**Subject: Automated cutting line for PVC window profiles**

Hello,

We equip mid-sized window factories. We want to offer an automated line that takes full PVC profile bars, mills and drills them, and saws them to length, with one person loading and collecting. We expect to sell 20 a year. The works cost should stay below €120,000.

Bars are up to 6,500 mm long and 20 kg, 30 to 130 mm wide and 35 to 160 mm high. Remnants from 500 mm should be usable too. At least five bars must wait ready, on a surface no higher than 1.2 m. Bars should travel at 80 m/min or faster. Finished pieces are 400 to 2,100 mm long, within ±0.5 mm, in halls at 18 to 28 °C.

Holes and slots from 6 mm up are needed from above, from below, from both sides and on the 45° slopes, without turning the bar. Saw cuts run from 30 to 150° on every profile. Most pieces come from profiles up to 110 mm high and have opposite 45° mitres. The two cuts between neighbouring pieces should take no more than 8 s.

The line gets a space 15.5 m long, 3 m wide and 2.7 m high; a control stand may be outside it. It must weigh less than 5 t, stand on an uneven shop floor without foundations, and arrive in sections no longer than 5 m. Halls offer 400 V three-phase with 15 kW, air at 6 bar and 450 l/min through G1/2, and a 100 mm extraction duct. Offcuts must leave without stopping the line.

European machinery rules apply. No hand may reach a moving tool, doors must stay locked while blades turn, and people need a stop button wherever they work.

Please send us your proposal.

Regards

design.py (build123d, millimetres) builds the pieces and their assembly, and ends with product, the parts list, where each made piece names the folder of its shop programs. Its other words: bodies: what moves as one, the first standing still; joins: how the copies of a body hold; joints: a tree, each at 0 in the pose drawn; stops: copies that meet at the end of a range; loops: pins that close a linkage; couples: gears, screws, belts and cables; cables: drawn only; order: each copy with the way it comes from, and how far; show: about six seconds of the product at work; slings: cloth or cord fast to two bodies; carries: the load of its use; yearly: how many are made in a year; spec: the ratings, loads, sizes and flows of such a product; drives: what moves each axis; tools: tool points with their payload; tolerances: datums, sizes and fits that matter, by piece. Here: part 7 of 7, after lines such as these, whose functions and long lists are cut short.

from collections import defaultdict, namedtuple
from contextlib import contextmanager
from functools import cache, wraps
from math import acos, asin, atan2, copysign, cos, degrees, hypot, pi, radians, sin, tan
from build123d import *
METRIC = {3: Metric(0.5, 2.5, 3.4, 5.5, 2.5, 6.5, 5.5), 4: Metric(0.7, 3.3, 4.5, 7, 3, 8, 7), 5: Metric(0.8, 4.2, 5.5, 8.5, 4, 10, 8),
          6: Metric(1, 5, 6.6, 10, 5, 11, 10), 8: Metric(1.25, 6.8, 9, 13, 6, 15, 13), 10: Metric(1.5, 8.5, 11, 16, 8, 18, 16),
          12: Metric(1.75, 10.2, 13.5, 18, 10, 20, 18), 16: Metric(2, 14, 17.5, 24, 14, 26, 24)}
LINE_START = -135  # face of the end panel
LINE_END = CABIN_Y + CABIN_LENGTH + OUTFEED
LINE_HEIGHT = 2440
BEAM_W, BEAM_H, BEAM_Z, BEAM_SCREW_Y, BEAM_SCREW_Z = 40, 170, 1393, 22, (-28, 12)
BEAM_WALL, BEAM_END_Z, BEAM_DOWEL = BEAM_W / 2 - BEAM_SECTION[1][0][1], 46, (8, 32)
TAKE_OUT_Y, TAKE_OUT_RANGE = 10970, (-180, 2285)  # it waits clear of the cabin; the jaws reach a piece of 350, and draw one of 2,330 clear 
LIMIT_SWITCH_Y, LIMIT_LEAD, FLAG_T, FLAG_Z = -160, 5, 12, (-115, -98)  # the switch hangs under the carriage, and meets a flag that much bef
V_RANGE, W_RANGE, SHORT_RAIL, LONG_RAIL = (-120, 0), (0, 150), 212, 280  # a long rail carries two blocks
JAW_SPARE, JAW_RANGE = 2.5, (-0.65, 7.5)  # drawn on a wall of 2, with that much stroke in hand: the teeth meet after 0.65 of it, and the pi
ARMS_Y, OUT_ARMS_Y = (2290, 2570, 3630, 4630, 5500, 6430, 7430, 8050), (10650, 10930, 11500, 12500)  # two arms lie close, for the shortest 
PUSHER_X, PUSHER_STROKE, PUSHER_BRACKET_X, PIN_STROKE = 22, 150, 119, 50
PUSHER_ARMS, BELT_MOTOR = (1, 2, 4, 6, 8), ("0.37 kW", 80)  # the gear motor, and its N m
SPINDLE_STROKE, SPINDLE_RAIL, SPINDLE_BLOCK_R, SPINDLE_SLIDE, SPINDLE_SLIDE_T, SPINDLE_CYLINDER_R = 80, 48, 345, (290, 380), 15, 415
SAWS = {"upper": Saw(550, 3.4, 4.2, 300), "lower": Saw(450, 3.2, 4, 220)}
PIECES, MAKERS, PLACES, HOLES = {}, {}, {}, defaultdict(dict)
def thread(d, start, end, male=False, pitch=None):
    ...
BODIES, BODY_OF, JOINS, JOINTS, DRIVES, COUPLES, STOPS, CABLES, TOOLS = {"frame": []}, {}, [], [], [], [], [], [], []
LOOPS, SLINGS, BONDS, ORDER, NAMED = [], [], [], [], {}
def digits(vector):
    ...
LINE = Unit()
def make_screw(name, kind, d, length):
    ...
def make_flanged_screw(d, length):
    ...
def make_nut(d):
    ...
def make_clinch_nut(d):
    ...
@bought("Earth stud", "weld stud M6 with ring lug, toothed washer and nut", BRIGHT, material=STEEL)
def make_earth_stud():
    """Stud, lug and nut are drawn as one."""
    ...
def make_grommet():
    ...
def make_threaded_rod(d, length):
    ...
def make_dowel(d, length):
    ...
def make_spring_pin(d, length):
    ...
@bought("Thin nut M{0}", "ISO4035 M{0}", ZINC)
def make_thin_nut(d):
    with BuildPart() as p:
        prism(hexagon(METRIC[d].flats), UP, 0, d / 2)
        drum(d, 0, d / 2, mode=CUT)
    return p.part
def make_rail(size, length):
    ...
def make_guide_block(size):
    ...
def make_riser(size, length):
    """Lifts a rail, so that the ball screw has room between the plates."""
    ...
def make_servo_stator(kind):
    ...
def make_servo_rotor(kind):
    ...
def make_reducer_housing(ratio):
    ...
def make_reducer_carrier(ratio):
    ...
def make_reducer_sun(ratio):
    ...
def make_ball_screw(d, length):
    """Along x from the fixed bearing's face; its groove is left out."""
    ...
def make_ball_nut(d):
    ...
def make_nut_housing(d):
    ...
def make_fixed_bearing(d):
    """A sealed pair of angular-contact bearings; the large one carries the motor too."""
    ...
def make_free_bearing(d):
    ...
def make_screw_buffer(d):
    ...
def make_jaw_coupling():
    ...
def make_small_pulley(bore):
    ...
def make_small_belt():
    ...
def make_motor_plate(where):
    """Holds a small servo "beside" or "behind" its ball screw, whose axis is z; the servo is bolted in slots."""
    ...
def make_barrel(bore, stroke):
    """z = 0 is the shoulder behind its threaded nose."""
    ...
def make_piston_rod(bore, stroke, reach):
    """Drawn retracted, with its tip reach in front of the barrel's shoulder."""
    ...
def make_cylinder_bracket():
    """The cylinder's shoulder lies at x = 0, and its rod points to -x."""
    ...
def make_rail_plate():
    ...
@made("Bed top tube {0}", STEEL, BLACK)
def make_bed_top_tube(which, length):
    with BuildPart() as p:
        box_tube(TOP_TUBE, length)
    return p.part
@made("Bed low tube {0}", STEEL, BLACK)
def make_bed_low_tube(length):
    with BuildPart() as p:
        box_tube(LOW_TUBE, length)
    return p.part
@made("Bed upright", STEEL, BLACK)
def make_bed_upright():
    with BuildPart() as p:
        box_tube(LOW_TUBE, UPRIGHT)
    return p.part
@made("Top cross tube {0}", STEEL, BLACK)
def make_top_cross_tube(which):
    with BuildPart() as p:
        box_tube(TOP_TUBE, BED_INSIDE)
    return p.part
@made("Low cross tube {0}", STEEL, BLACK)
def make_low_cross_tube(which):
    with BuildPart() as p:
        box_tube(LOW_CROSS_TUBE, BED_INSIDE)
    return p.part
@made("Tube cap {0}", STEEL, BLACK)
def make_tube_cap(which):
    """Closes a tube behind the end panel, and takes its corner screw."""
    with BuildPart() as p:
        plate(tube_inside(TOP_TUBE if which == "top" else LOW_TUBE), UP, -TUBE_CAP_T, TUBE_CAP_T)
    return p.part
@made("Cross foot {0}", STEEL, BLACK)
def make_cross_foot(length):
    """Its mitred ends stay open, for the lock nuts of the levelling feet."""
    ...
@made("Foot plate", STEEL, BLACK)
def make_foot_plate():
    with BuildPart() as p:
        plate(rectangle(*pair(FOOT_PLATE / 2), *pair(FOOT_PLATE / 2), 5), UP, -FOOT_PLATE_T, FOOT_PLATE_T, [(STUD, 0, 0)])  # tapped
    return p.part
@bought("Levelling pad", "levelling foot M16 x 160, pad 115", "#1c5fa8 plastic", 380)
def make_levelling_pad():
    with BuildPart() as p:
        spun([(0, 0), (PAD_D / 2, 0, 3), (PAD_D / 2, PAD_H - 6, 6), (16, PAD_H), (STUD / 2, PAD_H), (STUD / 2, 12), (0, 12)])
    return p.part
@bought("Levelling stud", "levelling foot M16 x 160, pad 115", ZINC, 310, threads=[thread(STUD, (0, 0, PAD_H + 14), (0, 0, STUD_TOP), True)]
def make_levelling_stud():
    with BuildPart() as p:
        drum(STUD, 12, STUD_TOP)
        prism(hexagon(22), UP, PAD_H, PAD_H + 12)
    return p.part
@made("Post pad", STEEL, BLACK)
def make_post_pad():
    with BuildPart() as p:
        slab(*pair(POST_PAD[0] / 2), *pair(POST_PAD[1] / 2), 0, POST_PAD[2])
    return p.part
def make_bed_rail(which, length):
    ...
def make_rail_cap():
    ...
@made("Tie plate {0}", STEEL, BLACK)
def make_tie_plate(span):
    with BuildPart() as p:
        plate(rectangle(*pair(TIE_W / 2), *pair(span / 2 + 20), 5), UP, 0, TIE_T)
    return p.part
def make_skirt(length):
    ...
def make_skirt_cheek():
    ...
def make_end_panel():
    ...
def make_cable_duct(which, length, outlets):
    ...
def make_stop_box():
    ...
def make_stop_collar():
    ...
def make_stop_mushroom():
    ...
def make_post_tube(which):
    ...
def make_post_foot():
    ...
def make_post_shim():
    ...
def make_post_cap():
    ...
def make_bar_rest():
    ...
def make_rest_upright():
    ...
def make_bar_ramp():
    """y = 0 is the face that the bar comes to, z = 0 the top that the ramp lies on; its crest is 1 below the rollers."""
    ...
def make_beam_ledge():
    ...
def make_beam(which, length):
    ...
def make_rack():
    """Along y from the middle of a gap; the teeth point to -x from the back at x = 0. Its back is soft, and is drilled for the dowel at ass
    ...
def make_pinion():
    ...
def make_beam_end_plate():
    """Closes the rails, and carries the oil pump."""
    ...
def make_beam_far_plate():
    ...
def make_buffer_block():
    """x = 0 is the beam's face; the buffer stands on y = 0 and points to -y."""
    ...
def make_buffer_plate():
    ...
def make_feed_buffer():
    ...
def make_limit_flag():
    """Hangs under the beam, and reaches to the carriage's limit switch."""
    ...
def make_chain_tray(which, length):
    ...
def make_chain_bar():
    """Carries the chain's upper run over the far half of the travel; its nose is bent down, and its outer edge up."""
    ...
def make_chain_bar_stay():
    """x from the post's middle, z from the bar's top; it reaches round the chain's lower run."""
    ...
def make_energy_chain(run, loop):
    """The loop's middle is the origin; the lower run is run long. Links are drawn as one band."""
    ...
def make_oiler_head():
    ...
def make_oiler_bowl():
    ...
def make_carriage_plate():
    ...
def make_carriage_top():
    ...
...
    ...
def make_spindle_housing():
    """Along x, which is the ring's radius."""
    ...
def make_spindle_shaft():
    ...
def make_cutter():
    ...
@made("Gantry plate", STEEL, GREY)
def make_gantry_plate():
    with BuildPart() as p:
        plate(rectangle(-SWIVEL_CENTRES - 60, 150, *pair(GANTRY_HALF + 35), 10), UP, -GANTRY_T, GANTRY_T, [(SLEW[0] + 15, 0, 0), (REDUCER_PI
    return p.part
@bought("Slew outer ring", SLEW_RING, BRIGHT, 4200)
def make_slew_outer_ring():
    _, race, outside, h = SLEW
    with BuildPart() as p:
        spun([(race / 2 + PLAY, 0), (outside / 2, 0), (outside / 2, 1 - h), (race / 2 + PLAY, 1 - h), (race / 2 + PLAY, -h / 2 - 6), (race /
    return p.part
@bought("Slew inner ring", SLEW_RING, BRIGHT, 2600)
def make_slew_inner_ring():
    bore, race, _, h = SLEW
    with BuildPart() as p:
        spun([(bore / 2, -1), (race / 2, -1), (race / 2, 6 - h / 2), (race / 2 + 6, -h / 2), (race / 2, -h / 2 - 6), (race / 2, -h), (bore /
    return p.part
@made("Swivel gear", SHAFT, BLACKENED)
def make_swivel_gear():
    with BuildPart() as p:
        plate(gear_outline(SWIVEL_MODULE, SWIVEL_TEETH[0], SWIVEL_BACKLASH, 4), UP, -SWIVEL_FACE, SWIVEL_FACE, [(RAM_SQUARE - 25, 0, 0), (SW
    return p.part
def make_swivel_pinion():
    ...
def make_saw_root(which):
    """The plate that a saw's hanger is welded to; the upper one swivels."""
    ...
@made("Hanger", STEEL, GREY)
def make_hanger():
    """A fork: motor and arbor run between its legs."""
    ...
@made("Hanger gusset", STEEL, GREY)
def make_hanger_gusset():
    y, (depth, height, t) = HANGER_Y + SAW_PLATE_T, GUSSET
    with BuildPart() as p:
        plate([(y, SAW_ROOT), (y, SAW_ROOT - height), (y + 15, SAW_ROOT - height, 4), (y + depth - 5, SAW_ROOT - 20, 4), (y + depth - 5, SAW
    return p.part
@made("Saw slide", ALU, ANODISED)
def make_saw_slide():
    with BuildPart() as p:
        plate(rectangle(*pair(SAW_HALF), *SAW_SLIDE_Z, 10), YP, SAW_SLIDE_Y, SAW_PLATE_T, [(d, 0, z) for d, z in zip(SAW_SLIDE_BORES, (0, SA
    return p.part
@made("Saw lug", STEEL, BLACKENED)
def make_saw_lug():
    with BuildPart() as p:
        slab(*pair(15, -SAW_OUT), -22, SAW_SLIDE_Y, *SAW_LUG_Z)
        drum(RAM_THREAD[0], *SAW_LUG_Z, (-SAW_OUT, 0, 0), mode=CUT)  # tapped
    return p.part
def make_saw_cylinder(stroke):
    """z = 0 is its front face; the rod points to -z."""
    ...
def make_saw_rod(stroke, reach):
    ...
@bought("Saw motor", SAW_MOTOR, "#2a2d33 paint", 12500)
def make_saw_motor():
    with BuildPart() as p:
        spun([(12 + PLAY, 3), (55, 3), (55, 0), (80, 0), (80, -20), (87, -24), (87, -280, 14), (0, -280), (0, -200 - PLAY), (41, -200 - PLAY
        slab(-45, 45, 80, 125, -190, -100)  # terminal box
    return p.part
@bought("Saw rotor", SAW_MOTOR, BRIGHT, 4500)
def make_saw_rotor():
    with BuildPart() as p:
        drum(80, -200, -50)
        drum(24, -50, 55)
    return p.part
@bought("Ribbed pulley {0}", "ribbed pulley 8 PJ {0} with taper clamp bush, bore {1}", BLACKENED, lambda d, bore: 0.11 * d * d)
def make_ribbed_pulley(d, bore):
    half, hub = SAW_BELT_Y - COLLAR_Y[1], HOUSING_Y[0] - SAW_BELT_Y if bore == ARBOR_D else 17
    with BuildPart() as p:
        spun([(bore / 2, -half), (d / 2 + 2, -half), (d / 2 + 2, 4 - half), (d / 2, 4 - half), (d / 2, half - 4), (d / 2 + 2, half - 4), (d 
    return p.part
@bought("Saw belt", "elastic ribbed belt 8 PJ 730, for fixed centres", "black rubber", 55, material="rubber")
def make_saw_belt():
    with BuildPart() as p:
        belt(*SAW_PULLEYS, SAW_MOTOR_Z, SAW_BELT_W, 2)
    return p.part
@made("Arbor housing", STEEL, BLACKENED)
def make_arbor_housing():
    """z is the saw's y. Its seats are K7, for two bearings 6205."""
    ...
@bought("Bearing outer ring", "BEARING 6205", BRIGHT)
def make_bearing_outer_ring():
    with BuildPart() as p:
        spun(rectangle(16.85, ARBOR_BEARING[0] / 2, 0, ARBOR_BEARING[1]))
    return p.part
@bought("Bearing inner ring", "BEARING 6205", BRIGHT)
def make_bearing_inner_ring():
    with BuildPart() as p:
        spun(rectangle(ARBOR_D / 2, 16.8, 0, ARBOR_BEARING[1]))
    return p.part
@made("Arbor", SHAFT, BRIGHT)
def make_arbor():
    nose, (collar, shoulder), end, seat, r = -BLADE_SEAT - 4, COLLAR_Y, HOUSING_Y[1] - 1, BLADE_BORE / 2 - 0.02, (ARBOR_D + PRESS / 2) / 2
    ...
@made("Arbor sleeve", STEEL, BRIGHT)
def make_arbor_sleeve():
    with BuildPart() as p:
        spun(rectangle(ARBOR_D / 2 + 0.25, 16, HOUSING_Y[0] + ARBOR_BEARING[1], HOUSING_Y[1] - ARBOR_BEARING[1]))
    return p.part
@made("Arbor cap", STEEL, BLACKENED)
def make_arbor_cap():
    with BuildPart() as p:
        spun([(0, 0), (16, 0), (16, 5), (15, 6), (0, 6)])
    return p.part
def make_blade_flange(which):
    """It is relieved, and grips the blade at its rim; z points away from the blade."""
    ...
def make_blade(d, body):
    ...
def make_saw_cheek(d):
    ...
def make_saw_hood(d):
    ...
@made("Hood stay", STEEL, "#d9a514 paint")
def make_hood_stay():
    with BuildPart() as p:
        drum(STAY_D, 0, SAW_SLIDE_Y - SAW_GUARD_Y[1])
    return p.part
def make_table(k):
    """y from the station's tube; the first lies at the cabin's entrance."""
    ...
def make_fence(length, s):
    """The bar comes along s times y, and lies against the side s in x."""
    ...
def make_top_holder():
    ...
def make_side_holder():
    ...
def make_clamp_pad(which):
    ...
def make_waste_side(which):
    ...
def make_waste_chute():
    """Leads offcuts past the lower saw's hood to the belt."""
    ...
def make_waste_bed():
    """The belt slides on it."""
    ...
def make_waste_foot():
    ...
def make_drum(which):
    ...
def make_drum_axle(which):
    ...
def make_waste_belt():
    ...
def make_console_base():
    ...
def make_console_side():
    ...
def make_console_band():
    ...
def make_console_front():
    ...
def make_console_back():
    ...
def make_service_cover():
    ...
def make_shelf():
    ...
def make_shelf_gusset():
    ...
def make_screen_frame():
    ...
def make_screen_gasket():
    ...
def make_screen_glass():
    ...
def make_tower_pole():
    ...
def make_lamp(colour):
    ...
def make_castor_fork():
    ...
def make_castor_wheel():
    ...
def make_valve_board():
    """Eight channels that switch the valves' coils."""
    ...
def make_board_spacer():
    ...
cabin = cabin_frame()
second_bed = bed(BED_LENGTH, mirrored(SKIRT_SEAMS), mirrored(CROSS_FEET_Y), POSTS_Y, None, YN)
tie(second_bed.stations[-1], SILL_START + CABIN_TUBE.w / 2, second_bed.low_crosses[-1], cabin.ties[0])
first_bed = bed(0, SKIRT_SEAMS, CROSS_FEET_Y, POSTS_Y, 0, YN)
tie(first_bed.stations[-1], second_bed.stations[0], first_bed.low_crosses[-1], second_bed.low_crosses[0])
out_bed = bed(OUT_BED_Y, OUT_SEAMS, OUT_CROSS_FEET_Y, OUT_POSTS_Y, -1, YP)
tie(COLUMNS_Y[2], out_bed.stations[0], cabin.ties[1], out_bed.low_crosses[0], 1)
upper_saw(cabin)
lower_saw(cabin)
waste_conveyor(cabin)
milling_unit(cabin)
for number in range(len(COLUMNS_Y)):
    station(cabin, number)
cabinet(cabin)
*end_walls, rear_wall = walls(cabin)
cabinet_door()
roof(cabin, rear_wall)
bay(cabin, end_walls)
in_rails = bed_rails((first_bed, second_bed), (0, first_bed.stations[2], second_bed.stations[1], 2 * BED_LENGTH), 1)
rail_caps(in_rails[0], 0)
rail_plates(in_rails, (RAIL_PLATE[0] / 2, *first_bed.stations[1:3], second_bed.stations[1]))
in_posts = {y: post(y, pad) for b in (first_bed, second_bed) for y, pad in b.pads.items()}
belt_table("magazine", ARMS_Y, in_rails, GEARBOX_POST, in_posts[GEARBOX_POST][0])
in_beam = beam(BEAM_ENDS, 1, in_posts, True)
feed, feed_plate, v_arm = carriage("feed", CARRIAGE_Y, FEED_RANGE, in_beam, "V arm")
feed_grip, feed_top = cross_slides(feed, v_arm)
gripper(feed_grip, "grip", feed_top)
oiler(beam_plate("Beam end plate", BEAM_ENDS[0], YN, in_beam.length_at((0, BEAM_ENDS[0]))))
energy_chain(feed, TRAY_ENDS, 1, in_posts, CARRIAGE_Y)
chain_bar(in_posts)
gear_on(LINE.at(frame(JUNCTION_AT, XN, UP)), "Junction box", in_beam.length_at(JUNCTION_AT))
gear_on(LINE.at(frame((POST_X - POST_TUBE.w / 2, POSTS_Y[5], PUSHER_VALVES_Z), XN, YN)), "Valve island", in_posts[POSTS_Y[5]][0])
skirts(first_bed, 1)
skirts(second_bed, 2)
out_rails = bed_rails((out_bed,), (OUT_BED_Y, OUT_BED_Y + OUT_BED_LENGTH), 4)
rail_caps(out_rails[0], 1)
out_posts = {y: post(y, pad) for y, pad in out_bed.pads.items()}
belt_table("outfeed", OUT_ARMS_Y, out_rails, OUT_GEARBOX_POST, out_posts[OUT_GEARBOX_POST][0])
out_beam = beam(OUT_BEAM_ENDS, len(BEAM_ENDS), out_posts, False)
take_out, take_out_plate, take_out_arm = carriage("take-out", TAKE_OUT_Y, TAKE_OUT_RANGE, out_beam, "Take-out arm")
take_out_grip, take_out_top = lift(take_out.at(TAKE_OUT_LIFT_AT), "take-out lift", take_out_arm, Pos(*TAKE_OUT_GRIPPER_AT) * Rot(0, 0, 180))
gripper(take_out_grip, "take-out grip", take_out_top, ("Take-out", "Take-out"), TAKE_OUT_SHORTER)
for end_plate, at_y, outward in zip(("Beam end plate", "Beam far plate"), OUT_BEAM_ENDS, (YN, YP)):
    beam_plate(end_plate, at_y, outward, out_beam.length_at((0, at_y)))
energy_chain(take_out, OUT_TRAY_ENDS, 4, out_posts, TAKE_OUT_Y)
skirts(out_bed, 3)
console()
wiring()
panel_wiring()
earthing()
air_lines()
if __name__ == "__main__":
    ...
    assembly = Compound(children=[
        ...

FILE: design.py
        *[at * make_blade_flange("inner") for at in PLACES["Blade flange inner"]],  # Blade flange inner
        *[at * make_blade(550, 3.4) for at in PLACES["Blade 550"]],  # Blade 550
        *[at * make_blade_flange("outer") for at in PLACES["Blade flange outer"]],  # Blade flange outer
        *[at * make_screw("Bolt", "ISO4017", 12, 25) for at in PLACES["Bolt M12x25"]],  # Bolt M12x25
        *[at * make_reducer_housing(10) for at in PLACES["Reducer 10 housing"]],  # Reducer 10 housing
        *[at * make_reducer_carrier(10) for at in PLACES["Reducer 10 carrier"]],  # Reducer 10 carrier
        *[at * make_reducer_sun(10) for at in PLACES["Reducer 10 sun"]],  # Reducer 10 sun
        *[at * make_screw("Sunk screw", "ISO10642", 6, 25) for at in PLACES["Sunk screw M6x25"]],  # Sunk screw M6x25
        *[at * make_servo_stator("450 W") for at in PLACES["Servo 450 W stator"]],  # Servo 450 W stator
        *[at * make_servo_rotor("450 W") for at in PLACES["Servo 450 W rotor"]],  # Servo 450 W rotor
        *[at * make_screw("Cap screw", "ISO4762", 6, 20) for at in PLACES["Cap screw M6x20"]],  # Cap screw M6x20
        *[at * make_swivel_pinion() for at in PLACES["Swivel pinion"]],  # Swivel pinion
        *[at * make_screw("Set screw", "ISO4026", 6, 10) for at in PLACES["Set screw M6x10"]],  # Set screw M6x10
        *[at * make_saw_root("lower") for at in PLACES["Saw root lower"]],  # Saw root lower
        *[at * make_saw_cylinder(220) for at in PLACES["Saw cylinder 220"]],  # Saw cylinder 220
        *[at * make_saw_rod(220, 70) for at in PLACES["Saw rod 220x70"]],  # Saw rod 220x70
        *[at * make_screw("Cap screw", "ISO4762", 8, 30) for at in PLACES["Cap screw M8x30"]],  # Cap screw M8x30
        *[at * make_saw_hood(450) for at in PLACES["Saw hood 450"]],  # Saw hood 450
        *[at * make_saw_cheek(450) for at in PLACES["Saw cheek 450"]],  # Saw cheek 450
        *[at * make_blade(450, 3.2) for at in PLACES["Blade 450"]],  # Blade 450
        *[at * make_waste_bed() for at in PLACES["Waste bed"]],  # Waste bed
        *[at * make_waste_side("near") for at in PLACES["Waste side near"]],  # Waste side near
        *[at * make_waste_side("far") for at in PLACES["Waste side far"]],  # Waste side far
        *[at * make_waste_foot() for at in PLACES["Waste foot"]],  # Waste foot
        *[at * make_waste_chute() for at in PLACES["Waste chute"]],  # Waste chute
        *[at * make_drum_axle("driving") for at in PLACES["Drum axle driving"]],  # Drum axle driving
        *[at * make_drum("driving") for at in PLACES["Drum driving"]],  # Drum driving
        *[at * make_screw("Sunk screw", "ISO10642", 8, 25) for at in PLACES["Sunk screw M8x25"]],  # Sunk screw M8x25
        *[at * make_drum_axle("idle") for at in PLACES["Drum axle idle"]],  # Drum axle idle
        *[at * make_drum("idle") for at in PLACES["Drum idle"]],  # Drum idle
        *[at * make_screw("Button screw", "ISO7380", 8, 25) for at in PLACES["Button screw M8x25"]],  # Button screw M8x25
        *[at * make_waste_belt() for at in PLACES["Waste belt"]],  # Waste belt
        *[at * make_mill_base() for at in PLACES["Mill base"]],  # Mill base
        *[at * make_riser(25, 624) for at in PLACES["Riser 25x624"]],  # Riser 25x624
        *[at * make_rail(25, 624) for at in PLACES["Rail 25x624"]],  # Rail 25x624
        *[at * make_screw("Cap screw", "ISO4762", 6, 80) for at in PLACES["Cap screw M6x80"]],  # Cap screw M6x80
        *[at * make_ball_screw(25, 401) for at in PLACES["Ball screw 25x401"]],  # Ball screw 25x401
        *[at * make_ball_nut(25) for at in PLACES["Ball nut 25"]],  # Ball nut 25
        *[at * make_nut_housing(25) for at in PLACES["Nut housing 25"]],  # Nut housing 25
        *[at * make_fixed_bearing(25) for at in PLACES["Fixed bearing 25"]],  # Fixed bearing 25
        *[at * make_free_bearing(25) for at in PLACES["Free bearing 25"]],  # Free bearing 25
        *[at * make_screw_buffer(25) for at in PLACES["Screw buffer 25"]],  # Screw buffer 25
        *[at * make_jaw_coupling() for at in PLACES["Jaw coupling"]],  # Jaw coupling
        *[at * make_servo_stator("850 W") for at in PLACES["Servo 850 W stator"]],  # Servo 850 W stator
        *[at * make_servo_rotor("850 W") for at in PLACES["Servo 850 W rotor"]],  # Servo 850 W rotor
        *[at * make_saddle() for at in PLACES["Saddle"]],  # Saddle
        *[at * make_riser(25, 734) for at in PLACES["Riser 25x734"]],  # Riser 25x734
        *[at * make_rail(25, 734) for at in PLACES["Rail 25x734"]],  # Rail 25x734
        *[at * make_column_foot() for at in PLACES["Column foot"]],  # Column foot
        *[at * make_portal() for at in PLACES["Portal"]],  # Portal
        *[at * make_portal_rib() for at in PLACES["Portal rib"]],  # Portal rib
        *[at * make_servo_stator("850 W brake") for at in PLACES["Servo 850 W brake stator"]],  # Servo 850 W brake stator
        *[at * make_servo_rotor("850 W brake") for at in PLACES["Servo 850 W brake rotor"]],  # Servo 850 W brake rotor
        *[at * make_ring_plate() for at in PLACES["Ring plate"]],  # Ring plate
        *[at * make_rail(15, 160) for at in PLACES["Rail 15x160"]],  # Rail 15x160
        *[at * make_screw("Cap screw", "ISO4762", 4, 16) for at in PLACES["Cap screw M4x16"]],  # Cap screw M4x16
        *[at * make_guide_block(15) for at in PLACES["Guide block 15"]],  # Guide block 15
        *[at * make_spindle_slide() for at in PLACES["Spindle slide"]],  # Spindle slide
        *[at * make_spindle_housing() for at in PLACES["Spindle housing"]],  # Spindle housing
        *[at * make_spindle_shaft() for at in PLACES["Spindle shaft"]],  # Spindle shaft
        *[at * make_screw("Sunk screw", "ISO10642", 5, 25) for at in PLACES["Sunk screw M5x25"]],  # Sunk screw M5x25
        *[at * make_cutter() for at in PLACES["Cutter"]],  # Cutter
        *[at * make_screw("Cap screw", "ISO4762", 4, 20) for at in PLACES["Cap screw M4x20"]],  # Cap screw M4x20
        *[at * make_cylinder_bracket() for at in PLACES["Cylinder bracket"]],  # Cylinder bracket
        *[at * make_barrel(20, 80) for at in PLACES["Barrel 20x80"]],  # Barrel 20x80
        *[at * make_piston_rod(20, 80, 49) for at in PLACES["Piston rod 20x80x49"]],  # Piston rod 20x80x49
        *[at * make_gear("Ring box") for at in PLACES["Ring box"]],  # Ring box
        *[at * make_screw("Button screw", "ISO7380", 4, 10) for at in PLACES["Button screw M4x10"]],  # Button screw M4x10
        *[at * make_gear("Valve island") for at in PLACES["Valve island"]],  # Valve island
        *[at * make_table(1) for at in PLACES["Table 1"]],  # Table 1
        *[at * make_fence(75, 1) for at in PLACES["Fence 75"]],  # Fence 75
        *[at * make_top_holder() for at in PLACES["Top holder"]],  # Top holder
        *[at * make_side_holder() for at in PLACES["Side holder"]],  # Side holder
        *[at * make_barrel(32, 150) for at in PLACES["Barrel 32x150"]],  # Barrel 32x150
        *[at * make_piston_rod(32, 150, 50) for at in PLACES["Piston rod 32x150x50"]],  # Piston rod 32x150x50
        *[at * make_clamp_pad("top") for at in PLACES["Clamp pad top"]],  # Clamp pad top
        *[at * make_clamp_pad("side") for at in PLACES["Clamp pad side"]],  # Clamp pad side
        *[at * make_table(2) for at in PLACES["Table 2"]],  # Table 2
        *[at * make_fence(335, 1) for at in PLACES["Fence 335"]],  # Fence 335
        *[at * make_table(3) for at in PLACES["Table 3"]],  # Table 3
        *[at * make_fence(353, -1) for at in PLACES["Fence 353"]],  # Fence 353
        *[at * make_cabinet_plate("back", 900, 400) for at in PLACES["Cabinet back"]],  # Cabinet back
        *[at * make_cabinet_plate("floor", 900, 250) for at in PLACES["Cabinet floor"]],  # Cabinet floor
        *[at * make_cabinet_plate("lid", 900, 250) for at in PLACES["Cabinet lid"]],  # Cabinet lid
        *[at * make_cabinet_plate("side", 392, 250) for at in PLACES["Cabinet side"]],  # Cabinet side
        *[at * make_cable_entry() for at in PLACES["Cable entry"]],  # Cable entry
        *[at * make_gear("Servo drive") for at in PLACES["Servo drive"]],  # Servo drive
        *[at * make_gear("Inverter") for at in PLACES["Inverter"]],  # Inverter
        *[at * make_gear("Mains filter") for at in PLACES["Mains filter"]],  # Mains filter
        *[at * make_gear("Breakers") for at in PLACES["Breakers"]],  # Breakers
        *[at * make_gear("Contactor") for at in PLACES["Contactor"]],  # Contactor
        *[at * make_gear("Power supply") for at in PLACES["Power supply"]],  # Power supply
        *[at * make_gear("Safety relay") for at in PLACES["Safety relay"]],  # Safety relay
        *[at * make_gear("Bus coupler") for at in PLACES["Bus coupler"]],  # Bus coupler
        *[at * make_board_spacer() for at in PLACES["Board spacer"]],  # Board spacer
        *[at * make_valve_board() for at in PLACES["Valve board"]],  # Valve board
        *[at * make_screw("Cap screw", "ISO4762", 3, 16) for at in PLACES["Cap screw M3x16"]],  # Cap screw M3x16
        *[at * make_screw("Button screw", "ISO7380", 6, 12) for at in PLACES["Button screw M6x12"]],  # Button screw M6x12
        *[at * make_infeed_wall() for at in PLACES["Infeed wall"]],  # Infeed wall
        *[at * make_cable_bush() for at in PLACES["Cable bush"]],  # Cable bush
        *[at * make_nut(4) for at in PLACES["Nut M4"]],  # Nut M4
        *[at * make_hatch() for at in PLACES["Hatch"]],  # Hatch
        *[at * make_screw("Button screw", "ISO7380", 5, 16) for at in PLACES["Button screw M5x16"]],  # Button screw M5x16
        *[at * make_clinch_nut(5) for at in PLACES["Clinch nut M5"]],  # Clinch nut M5
        *[at * make_end_stop() for at in PLACES["End stop"]],  # End stop
        *[at * make_hinge_pad() for at in PLACES["Hinge pad"]],  # Hinge pad
        *[at * make_outfeed_wall() for at in PLACES["Outfeed wall"]],  # Outfeed wall
        *[at * make_stop_box() for at in PLACES["Stop box"]],  # Stop box
        *[at * make_stop_collar() for at in PLACES["Stop collar"]],  # Stop collar
        *[at * make_stop_mushroom() for at in PLACES["Stop mushroom"]],  # Stop mushroom
        *[at * make_rear_wall() for at in PLACES["Rear wall"]],  # Rear wall
        *[at * make_extraction_spigot() for at in PLACES["Extraction spigot"]],  # Extraction spigot
        *[at * make_nut(5) for at in PLACES["Nut M5"]],  # Nut M5
        *[at * make_mains_gland() for at in PLACES["Mains gland"]],  # Mains gland
        *[at * make_gland_nut() for at in PLACES["Gland nut"]],  # Gland nut
        *[at * make_gear("Air unit") for at in PLACES["Air unit"]],  # Air unit
        *[at * make_gear("Main switch") for at in PLACES["Main switch"]],  # Main switch
        *[at * make_grommet() for at in PLACES["Grommet"]],  # Grommet
        *[at * make_cabinet_door() for at in PLACES["Cabinet door"]],  # Cabinet door
        *[at * make_cabinet_lock() for at in PLACES["Cabinet lock"]],  # Cabinet lock
        *[at * make_lock_spindle() for at in PLACES["Lock spindle"]],  # Lock spindle
        *[at * make_lock_nut() for at in PLACES["Lock nut"]],  # Lock nut
        *[at * make_lock_tongue() for at in PLACES["Lock tongue"]],  # Lock tongue
        *[at * make_hinge_pin_leaf() for at in PLACES["Hinge pin leaf"]],  # Hinge pin leaf
        *[at * make_hinge_eye_leaf() for at in PLACES["Hinge eye leaf"]],  # Hinge eye leaf
        *[at * make_vent("fan") for at in PLACES["Cabinet fan"]],  # Cabinet fan
        *[at * make_vent("outlet") for at in PLACES["Cabinet outlet"]],  # Cabinet outlet
        *[at * make_roof() for at in PLACES["Roof"]],  # Roof
        *[at * make_rear_gable() for at in PLACES["Rear gable"]],  # Rear gable
        *[at * make_front_gable() for at in PLACES["Front gable"]],  # Front gable
        *[at * make_screw("Button screw", "ISO7380", 6, 16) for at in PLACES["Button screw M6x16"]],  # Button screw M6x16
        *[at * make_bay_plate() for at in PLACES["Bay plate"]],  # Bay plate
        *[at * make_pillar() for at in PLACES["Pillar"]],  # Pillar
        *[at * make_guard_lock() for at in PLACES["Guard lock"]],  # Guard lock
        *[at * make_screw("Sunk screw", "ISO10642", 5, 16) for at in PLACES["Sunk screw M5x16"]],  # Sunk screw M5x16
        *[at * make_camera() for at in PLACES["Camera"]],  # Camera
        *[at * make_door_sheet() for at in PLACES["Door sheet"]],  # Door sheet
        *[at * make_door_tube("stile", 1843) for at in PLACES["Door stile"]],  # Door stile

        *[at * make_door_tube("rail", 719) for at in PLACES["Door rail"]],  # Door rail
        *[at * make_pane() for at in PLACES["Pane"]],  # Pane
        *[at * make_door_handle() for at in PLACES["Door handle"]],  # Door handle
        *[at * make_bed_rail(1, 2655) for at in PLACES["Bed rail 1"]],  # Bed rail 1
        *[at * make_screw("Sunk screw", "ISO10642", 8, 55) for at in PLACES["Sunk screw M8x55"]],  # Sunk screw M8x55
        *[at * make_bed_rail(2, 2930) for at in PLACES["Bed rail 2"]],  # Bed rail 2
        *[at * make_bed_rail(3, 2655) for at in PLACES["Bed rail 3"]],  # Bed rail 3
        *[at * make_rail_cap() for at in PLACES["Rail cap"]],  # Rail cap
        *[at * make_rail_plate() for at in PLACES["Rail plate"]],  # Rail plate
        *[at * make_screw("Sunk screw", "ISO10642", 4, 12) for at in PLACES["Sunk screw M4x12"]],  # Sunk screw M4x12
        *[at * make_post_shim() for at in PLACES["Post shim"]],  # Post shim
        *[at * make_post_foot() for at in PLACES["Post foot"]],  # Post foot
        *[at * make_post_tube("plain") for at in PLACES["Post tube plain"]],  # Post tube plain
        *[at * make_post_cap() for at in PLACES["Post cap"]],  # Post cap
        *[at * make_screw("Bolt", "ISO4017", 10, 30) for at in PLACES["Bolt M10x30"]],  # Bolt M10x30
        *[at * make_beam_ledge() for at in PLACES["Beam ledge"]],  # Beam ledge
        *[at * make_screw("Sunk screw", "ISO10642", 6, 50) for at in PLACES["Sunk screw M6x50"]],  # Sunk screw M6x50
        *[at * make_post_tube("rest") for at in PLACES["Post tube rest"]],  # Post tube rest
        *[at * make_bar_rest() for at in PLACES["Bar rest"]],  # Bar rest
        *[at * make_bar_ramp() for at in PLACES["Bar ramp"]],  # Bar ramp
        *[at * make_rest_upright() for at in PLACES["Rest upright"]],  # Rest upright
        *[at * make_post_tube("chain bar") for at in PLACES["Post tube chain bar"]],  # Post tube chain bar
        *[at * make_post_tube("gearbox") for at in PLACES["Post tube gearbox"]],  # Post tube gearbox
        *[at * make_arm("magazine") for at in PLACES["Arm magazine"]],  # Arm magazine
        *[at * make_drive_plate() for at in PLACES["Drive plate"]],  # Drive plate
        *[at * make_screw("Button screw", "ISO7380", 6, 20) for at in PLACES["Button screw M6x20"]],  # Button screw M6x20
        *[at * make_flange_bearing() for at in PLACES["Flange bearing"]],  # Flange bearing
        *[at * make_flange_bearing_ring() for at in PLACES["Flange bearing ring"]],  # Flange bearing ring
        *[at * make_idler_axle() for at in PLACES["Idler axle"]],  # Idler axle
        *[at * make_idler() for at in PLACES["Idler"]],  # Idler
        *[at * make_idler_fork() for at in PLACES["Idler fork"]],  # Idler fork
        *[at * make_screw("Sunk screw", "ISO10642", 6, 16) for at in PLACES["Sunk screw M6x16"]],  # Sunk screw M6x16
        *[at * make_belt_pulley() for at in PLACES["Belt pulley"]],  # Belt pulley
        *[at * make_cleated_belt() for at in PLACES["Cleated belt"]],  # Cleated belt
        *[at * make_guard_band("Guard", 68) for at in PLACES["Guard band"]],  # Guard band
        *[at * make_guard_cheek("Guard", 68) for at in PLACES["Guard cheek"]],  # Guard cheek
        *[at * make_guard_floor() for at in PLACES["Guard floor"]],  # Guard floor
        *[at * make_arm_block() for at in PLACES["Arm block"]],  # Arm block
        *[at * make_screw("Cap screw", "ISO4762", 6, 60) for at in PLACES["Cap screw M6x60"]],  # Cap screw M6x60
        *[at * make_rail(15, 220) for at in PLACES["Rail 15x220"]],  # Rail 15x220
        *[at * make_pusher_slider() for at in PLACES["Pusher slider"]],  # Pusher slider
        *[at * make_screw("Cap screw", "ISO4762", 4, 30) for at in PLACES["Cap screw M4x30"]],  # Cap screw M4x30
        *[at * make_barrel(16, 50) for at in PLACES["Barrel 16x50"]],  # Barrel 16x50
        *[at * make_piston_rod(16, 50, 39) for at in PLACES["Piston rod 16x50x39"]],  # Piston rod 16x50x39
        *[at * make_pusher_pin() for at in PLACES["Pusher pin"]],  # Pusher pin
        *[at * make_barrel(20, 150) for at in PLACES["Barrel 20x150"]],  # Barrel 20x150
        *[at * make_piston_rod(20, 150, 81) for at in PLACES["Piston rod 20x150x81"]],  # Piston rod 20x150x81
        *[at * make_roller_bracket() for at in PLACES["Roller bracket"]],  # Roller bracket
        *[at * make_roller_axle() for at in PLACES["Roller axle"]],  # Roller axle
        *[at * make_support_roller() for at in PLACES["Support roller"]],  # Support roller
        *[at * make_flanged_screw(6, 12) for at in PLACES["Flanged screw M6x12"]],  # Flanged screw M6x12
        *[at * make_fence_block() for at in PLACES["Fence block"]],  # Fence block
        *[at * make_flanged_screw(6, 40) for at in PLACES["Flanged screw M6x40"]],  # Flanged screw M6x40
        *[at * make_fence_roller() for at in PLACES["Fence roller"]],  # Fence roller
        *[at * make_shoulder_screw() for at in PLACES["Shoulder screw"]],  # Shoulder screw
        *[at * make_gear("Cleat sensor") for at in PLACES["Cleat sensor"]],  # Cleat sensor
        *[at * make_belt_shaft(1960) for at in PLACES["Belt shaft 1960"]],  # Belt shaft 1960
        *[at * make_shaft_coupling() for at in PLACES["Shaft coupling"]],  # Shaft coupling
        *[at * make_stop_plate() for at in PLACES["Stop plate"]],  # Stop plate
        *[at * make_gearbox_plate() for at in PLACES["Gearbox plate"]],  # Gearbox plate
        *[at * make_gearmotor("0.37 kW") for at in PLACES["Gearmotor 0.37 kW"]],  # Gearmotor 0.37 kW
        *[at * make_gearmotor_hub("0.37 kW") for at in PLACES["Gearmotor hub 0.37 kW"]],  # Gearmotor hub 0.37 kW
        *[at * make_beam(4, 1950) for at in PLACES["Beam 4"]],  # Beam 4
        *[at * make_beam_far_plate() for at in PLACES["Beam far plate"]],  # Beam far plate
        *[at * make_screw("Button screw", "ISO7380", 5, 20) for at in PLACES["Button screw M5x20"]],  # Button screw M5x20
        *[at * make_dowel(8, 32) for at in PLACES["Dowel 8x32"]],  # Dowel 8x32
        *[at * make_beam(3, 2390) for at in PLACES["Beam 3"]],  # Beam 3
        *[at * make_beam(2, 2630) for at in PLACES["Beam 2"]],  # Beam 2
        *[at * make_beam(1, 1580) for at in PLACES["Beam 1"]],  # Beam 1
        *[at * make_rail(25, 2850) for at in PLACES["Rail 25x2850"]],  # Rail 25x2850
        *[at * make_rack() for at in PLACES["Rack"]],  # Rack
        *[at * make_dowel(6, 24) for at in PLACES["Dowel 6x24"]],  # Dowel 6x24
        *[at * make_buffer_block() for at in PLACES["Buffer block"]],  # Buffer block
        *[at * make_buffer_plate() for at in PLACES["Buffer plate"]],  # Buffer plate
        *[at * make_feed_buffer() for at in PLACES["Feed buffer"]],  # Feed buffer
        *[at * make_limit_flag() for at in PLACES["Limit flag"]],  # Limit flag
        *[at * make_screw("Cap screw", "ISO4762", 5, 45) for at in PLACES["Cap screw M5x45"]],  # Cap screw M5x45
        *[at * make_carriage_plate() for at in PLACES["Carriage plate"]],  # Carriage plate
        *[at * make_carriage_dog() for at in PLACES["Carriage dog"]],  # Carriage dog
        *[at * make_v_arm() for at in PLACES["V arm"]],  # V arm
        *[at * make_gear("Limit switch") for at in PLACES["Limit switch"]],  # Limit switch
        *[at * make_carriage_top() for at in PLACES["Carriage top"]],  # Carriage top
        *[at * make_reducer_housing(5) for at in PLACES["Reducer 5 housing"]],  # Reducer 5 housing
        *[at * make_reducer_carrier(5) for at in PLACES["Reducer 5 carrier"]],  # Reducer 5 carrier
        *[at * make_reducer_sun(5) for at in PLACES["Reducer 5 sun"]],  # Reducer 5 sun
        *[at * make_pinion() for at in PLACES["Pinion"]],  # Pinion
        *[at * make_flanged_screw(8, 35) for at in PLACES["Flanged screw M8x35"]],  # Flanged screw M8x35
        *[at * make_riser(15, 212) for at in PLACES["Riser 15x212"]],  # Riser 15x212
        *[at * make_rail(15, 212) for at in PLACES["Rail 15x212"]],  # Rail 15x212
        *[at * make_riser(15, 280) for at in PLACES["Riser 15x280"]],  # Riser 15x280
        *[at * make_rail(15, 280) for at in PLACES["Rail 15x280"]],  # Rail 15x280
        *[at * make_ball_screw(16, 163) for at in PLACES["Ball screw 16x163"]],  # Ball screw 16x163
        *[at * make_ball_nut(16) for at in PLACES["Ball nut 16"]],  # Ball nut 16
        *[at * make_nut_housing(16) for at in PLACES["Nut housing 16"]],  # Nut housing 16
        *[at * make_fixed_bearing(16) for at in PLACES["Fixed bearing 16"]],  # Fixed bearing 16
        *[at * make_free_bearing(16) for at in PLACES["Free bearing 16"]],  # Free bearing 16
        *[at * make_motor_plate("beside") for at in PLACES["Motor plate beside"]],  # Motor plate beside
        *[at * make_servo_stator("400 W") for at in PLACES["Servo 400 W stator"]],  # Servo 400 W stator
        *[at * make_servo_rotor("400 W") for at in PLACES["Servo 400 W rotor"]],  # Servo 400 W rotor
        *[at * make_screw("Cap screw", "ISO4762", 5, 25) for at in PLACES["Cap screw M5x25"]],  # Cap screw M5x25
        *[at * make_small_pulley(14) for at in PLACES["Small pulley 14"]],  # Small pulley 14
        *[at * make_small_pulley(12) for at in PLACES["Small pulley 12"]],  # Small pulley 12
        *[at * make_small_belt() for at in PLACES["Small belt"]],  # Small belt
        *[at * make_v_plate() for at in PLACES["V plate"]],  # V plate
        *[at * make_w_base() for at in PLACES["W base"]],  # W base
        *[at * make_corner_block() for at in PLACES["Corner block"]],  # Corner block
        *[at * make_ball_screw(16, 193) for at in PLACES["Ball screw 16x193"]],  # Ball screw 16x193
        *[at * make_motor_plate("behind") for at in PLACES["Motor plate behind"]],  # Motor plate behind
        *[at * make_servo_stator("400 W brake") for at in PLACES["Servo 400 W brake stator"]],  # Servo 400 W brake stator
        *[at * make_servo_rotor("400 W brake") for at in PLACES["Servo 400 W brake rotor"]],  # Servo 400 W brake rotor
        *[at * make_w_plate() for at in PLACES["W plate"]],  # W plate
        *[at * make_gripper_top() for at in PLACES["Gripper top"]],  # Gripper top
        *[at * make_gripper_keel() for at in PLACES["Gripper keel"]],  # Gripper keel
        *[at * make_gripper_tube("Gripper", 1401) for at in PLACES["Gripper tube"]],  # Gripper tube
        *[at * make_tube_plug() for at in PLACES["Tube plug"]],  # Tube plug
        *[at * make_nose_cheek("L") for at in PLACES["Nose cheek L"]],  # Nose cheek L
        *[at * make_nose_cheek("R") for at in PLACES["Nose cheek R"]],  # Nose cheek R
        *[at * make_gripper_wall(1) for at in PLACES["Gripper wall 1"]],  # Gripper wall 1
        *[at * make_barrel(32, 10) for at in PLACES["Barrel 32x10"]],  # Barrel 32x10
        *[at * make_piston_rod(32, 10, 82.5) for at in PLACES["Piston rod 32x10x82.5"]],  # Piston rod 32x10x82.5
        *[at * make_gripper_wall(2) for at in PLACES["Gripper wall 2"]],  # Gripper wall 2
        *[at * make_threaded_rod(8, 90) for at in PLACES["Threaded rod M8x90"]],  # Threaded rod M8x90
        *[at * make_pull_rod("Pull", 1474) for at in PLACES["Pull rod"]],  # Pull rod
        *[at * make_nut(8) for at in PLACES["Nut M8"]],  # Nut M8
        *[at * make_clevis(10) for at in PLACES["Clevis M10"]],  # Clevis M10
        *[at * make_clevis(8) for at in PLACES["Clevis M8"]],  # Clevis M8
        *[at * make_jaw_lever() for at in PLACES["Jaw lever"]],  # Jaw lever
        *[at * make_moving_jaw() for at in PLACES["Moving jaw"]],  # Moving jaw
        *[at * make_clevis_pin(10) for at in PLACES["Clevis pin 10"]],  # Clevis pin 10
        *[at * make_clevis_pin(8) for at in PLACES["Clevis pin 8"]],  # Clevis pin 8
        *[at * make_spring_pin(8, 16) for at in PLACES["Spring pin 8x16"]],  # Spring pin 8x16
        *[at * make_fixed_jaw() for at in PLACES["Fixed jaw"]],  # Fixed jaw
        *[at * make_jaw_spacer() for at in PLACES["Jaw spacer"]],  # Jaw spacer
        *[at * make_screw("Button screw", "ISO7380", 4, 25) for at in PLACES["Button screw M4x25"]],  # Button screw M4x25
        *[at * make_bar_sensor() for at in PLACES["Bar sensor"]],  # Bar sensor
        *[at * make_gripper_cover() for at in PLACES["Gripper cover"]],  # Gripper cover
        *[at * make_beam_end_plate() for at in PLACES["Beam end plate"]],  # Beam end plate
        *[at * make_oiler_head() for at in PLACES["Oiler head"]],  # Oiler head
        *[at * make_oiler_bowl() for at in PLACES["Oiler bowl"]],  # Oiler bowl
        *[at * make_chain_tray(1, 3095) for at in PLACES["Chain tray 1"]],  # Chain tray 1
        *[at * make_chain_tray(2, 2995) for at in PLACES["Chain tray 2"]],  # Chain tray 2
        *[at * make_chain_tray(3, 2250) for at in PLACES["Chain tray 3"]],  # Chain tray 3
        *[at * make_chain_post() for at in PLACES["Chain post"]],  # Chain post
        *[at * make_energy_chain(4300, -370) for at in PLACES["Energy chain 4300"]],  # Energy chain 4300
        *[at * make_chain_bar_stay() for at in PLACES["Chain bar stay"]],  # Chain bar stay
        *[at * make_chain_bar() for at in PLACES["Chain bar"]],  # Chain bar
        *[at * make_gear("Junction box") for at in PLACES["Junction box"]],  # Junction box
        *[at * make_hood_ridge() for at in PLACES["Hood ridge"]],  # Hood ridge
        *[at * make_hood_near_side() for at in PLACES["Hood near side"]],  # Hood near side
        *[at * make_hood_far_side() for at in PLACES["Hood far side"]],  # Hood far side
        *[at * make_screw("Button screw", "ISO7380", 5, 8) for at in PLACES["Button screw M5x8"]],  # Button screw M5x8
        *[at * make_skirt(1365) for at in PLACES["Skirt 1365"]],  # Skirt 1365
        *[at * make_skirt_cheek() for at in PLACES["Skirt cheek"]],  # Skirt cheek
        *[at * make_skirt(1290) for at in PLACES["Skirt 1290"]],  # Skirt 1290
        *[at * make_skirt(1465) for at in PLACES["Skirt 1465"]],  # Skirt 1465
        *[at * make_cable_duct(1, 4120, (200, 260)) for at in PLACES["Cable duct 1"]],  # Cable duct 1
        *[at * make_cable_duct(2, 4120, (770, 870, 1070, 1800)) for at in PLACES["Cable duct 2"]],  # Cable duct 2
        *[at * make_end_panel() for at in PLACES["End panel"]],  # End panel
        *[at * make_bed_rail(4, 2930) for at in PLACES["Bed rail 4"]],  # Bed rail 4
        *[at * make_arm("outfeed") for at in PLACES["Arm outfeed"]],  # Arm outfeed
        *[at * make_guard_band("Outfeed guard", 88) for at in PLACES["Outfeed guard band"]],  # Outfeed guard band
        *[at * make_guard_cheek("Outfeed guard", 88) for at in PLACES["Outfeed guard cheek"]],  # Outfeed guard cheek
        *[at * make_outfeed_ramp() for at in PLACES["Outfeed ramp"]],  # Outfeed ramp
        *[at * make_beam(5, 2850) for at in PLACES["Beam 5"]],  # Beam 5
        *[at * make_take_out_arm() for at in PLACES["Take-out arm"]],  # Take-out arm
        *[at * make_gripper_tube("Take-out", 571) for at in PLACES["Take-out tube"]],  # Take-out tube
        *[at * make_pull_rod("Take-out", 644) for at in PLACES["Take-out rod"]],  # Take-out rod
        *[at * make_chain_tray(4, 2810) for at in PLACES["Chain tray 4"]],  # Chain tray 4
        *[at * make_energy_chain(1350, -370) for at in PLACES["Energy chain 1350"]],  # Energy chain 1350
        *[at * make_cable_duct(3, 2930, ()) for at in PLACES["Cable duct 3"]],  # Cable duct 3
        *[at * make_console_base() for at in PLACES["Console base"]],  # Console base
        *[at * make_console_front() for at in PLACES["Console front"]],  # Console front
        *[at * make_console_back() for at in PLACES["Console back"]],  # Console back
        *[at * make_console_band() for at in PLACES["Console band"]],  # Console band
        *[at * make_console_side() for at in PLACES["Console side"]],  # Console side
        *[at * make_shelf_gusset() for at in PLACES["Shelf gusset"]],  # Shelf gusset
        *[at * make_shelf() for at in PLACES["Shelf"]],  # Shelf
        *[at * make_screen_frame() for at in PLACES["Screen frame"]],  # Screen frame
        *[at * make_screen_gasket() for at in PLACES["Screen gasket"]],  # Screen gasket
        *[at * make_screen_glass() for at in PLACES["Screen glass"]],  # Screen glass
        *[at * make_tower_pole() for at in PLACES["Tower pole"]],  # Tower pole
        *[at * make_lamp("green") for at in PLACES["Lamp green"]],  # Lamp green
        *[at * make_lamp("red") for at in PLACES["Lamp red"]],  # Lamp red
        *[at * make_service_cover() for at in PLACES["Service cover"]],  # Service cover
        *[at * make_castor_fork() for at in PLACES["Castor fork"]],  # Castor fork
        *[at * make_castor_wheel() for at in PLACES["Castor wheel"]],  # Castor wheel
    ])

for name, holes in HOLES.items():
    if "bought" in PIECES[name] and (blind := [h for h in holes.values() if h.tapped]):
        ends = lambda h: (digits(Vector(h.at) - Vector(h.way) * depth) for depth in (h.grip, h.length + 2 * METRIC[h.d].pitch))
        PIECES[name]["threads"] = PIECES[name].get("threads", []) + [thread(h.d, *ends(h)) for h in blind]

beam_datums = lambda which, length: [(-BEAM_W / 2, BEAM_H / 2 - BEAM_WALL, 0), (BEAM_W / 4, BEAM_H / 2, 0), ((BEAM_W - BEAM_WALL) / 2, 0, -length / 2)]  # rail seat, top, end
pushers = lambda part, value: {f"magazine {k} pusher{part}": value for k in PUSHER_ARMS}
clamps = lambda value: {f"clamp {k} {which}": value for k in (2, 3) for which in ("top", "side")}
SHOW = [({"magazine": -228, **pushers(" pin", PIN_STROKE), "gripper side": -70, "gripper lift": 20}, 0.6),
        ({**pushers("", 80), "grip": JAW_RANGE[1]}, 0.4),
        ({**pushers("", 0), **pushers(" pin", 0), "grip": 0, "feed": 6700, "take-out lift": W_RANGE[1]}, 1.5),
        ({**clamps(80), "mill x": 120, "mill y": -60, "mill z": -60, "spindle 8 feed": SPINDLE_STROKE, "spindle 8": 720, "swivel": -45}, 0.7),
        ({"mill x": -120, "mill y": 60, "mill z": 60, "spindle 8 feed": 0, "upper saw": SAWS["upper"].stroke, "upper blade": 720}, 0.7),
        ({"mill x": 0, "mill y": 0, "mill z": 0, "upper saw": 0, "upper blade": 1080}, 0.4),
        ({"lower saw": SAWS["lower"].stroke, "lower blade": 720, "swivel": 0}, 0.5),
        ({**clamps(0), "lower saw": 0, "take-out lift": 20, "take-out grip": JAW_RANGE[1], "waste": 360}, 0.5),
        ({"take-out": TAKE_OUT_RANGE[0] + LIMIT_LEAD}, 0.3),
        ({"take-out grip": 0}, 0.2),
        ({"take-out": TAKE_OUT_RANGE[1] - LIMIT_LEAD, "feed": 0}, 1.2),
        ({"outfeed": 228}, 0.4)]

product = {
    "name": "Cutting and machining line for PVC window profiles",
    "yearly": 20,
    "pieces": {name: PIECES[name] for name in PLACES},
    "bodies": BODIES, "joins": JOINS, "joints": JOINTS, "couples": COUPLES, "stops": STOPS, "drives": DRIVES, "tools": TOOLS,
    "loops": LOOPS, "slings": SLINGS,
    # Rails: 400 V three-phase, 32 A, from the mains through Main switch, Breakers and Mains filter; 24 V, 20 A, from Power supply; air at 6 bar, 450 l/min, from Air unit.
    # The mains' earth goes from Breakers to studs on cabinet and cabin, and from there by straps to the three doors and the three beds; the console has 24 V only.
    # Servo drives 1 to 9 (400 V, 8 A peak) feed swivel, mill x, mill y, mill z, feed, gripper side, gripper lift, take-out and take-out lift, each by one hybrid cable
    # that also carries its encoder and, for mill z and the two lifts, its 24 V brake.
    # Inverter 1 (13 A) feeds the spindles (1.6 A each, three at a time at most) through the relays of Ring box; Inverter 2 feeds and brakes the two saw motors (4.6 A each).
    # Contactor 1 switches the magazine's gear motor (1.1 A), Contactor 2 the outfeed's (1.1 A) and the waste drum (0.5 A); a Cleat sensor stops each belt.
    # Valve boards 1 to 3 (24 V, eight channels of 42 to 130 mA) switch the valve islands: of the spindles (the twins share a channel); of saws, take-out jaw and clamps
    # (a channel for each station); of the pushers, their pins (two channels) and the feed's jaw.
    # Bus coupler reads the two cleat sensors, the two bar sensors, the two limit switches (the infeed's through Junction box) and a third light sensor, which holds the outfeed while a piece
    # lies on the outfeed ramps. It works valve boards, dump valve, guard locks and camera; the leads of the cylinders' reed switches run with their hoses
    # Console, oil pump and the cabinet's fan run on 24 V.
    # The five stop buttons and two guard locks lie in both channels of Safety relay. At once it drops the contactors and makes drives and inverters brake; its delayed contacts then take
    # their torque off and vent the air (stop category 1). The carriages brake at 3 m/s2, which asks 60 N of the jaws and stops them in 0.56 s; check valves keep jaws and clamps shut.
    # The locks' contacts and the console's button share the cables of their other leads
    "cables": CABLES,
    "carries": [{"on": [f"Arm magazine-{k + 1}" for k in range(len(ARMS_Y))], "newtons": 2000}],
    "tolerances": {name: {"datums": beam_datums(*sizes)} for name, (make, sizes) in MAKERS.items() if make is make_beam},
    "order": ORDER,
    "show": [{"move": move, "seconds": seconds} for move, seconds in SHOW],
    "spec": {"size": [LINE_END - LINE_START, None, LINE_HEIGHT], "grams": 4100000, "volts": 400, "watts": 15000},
}
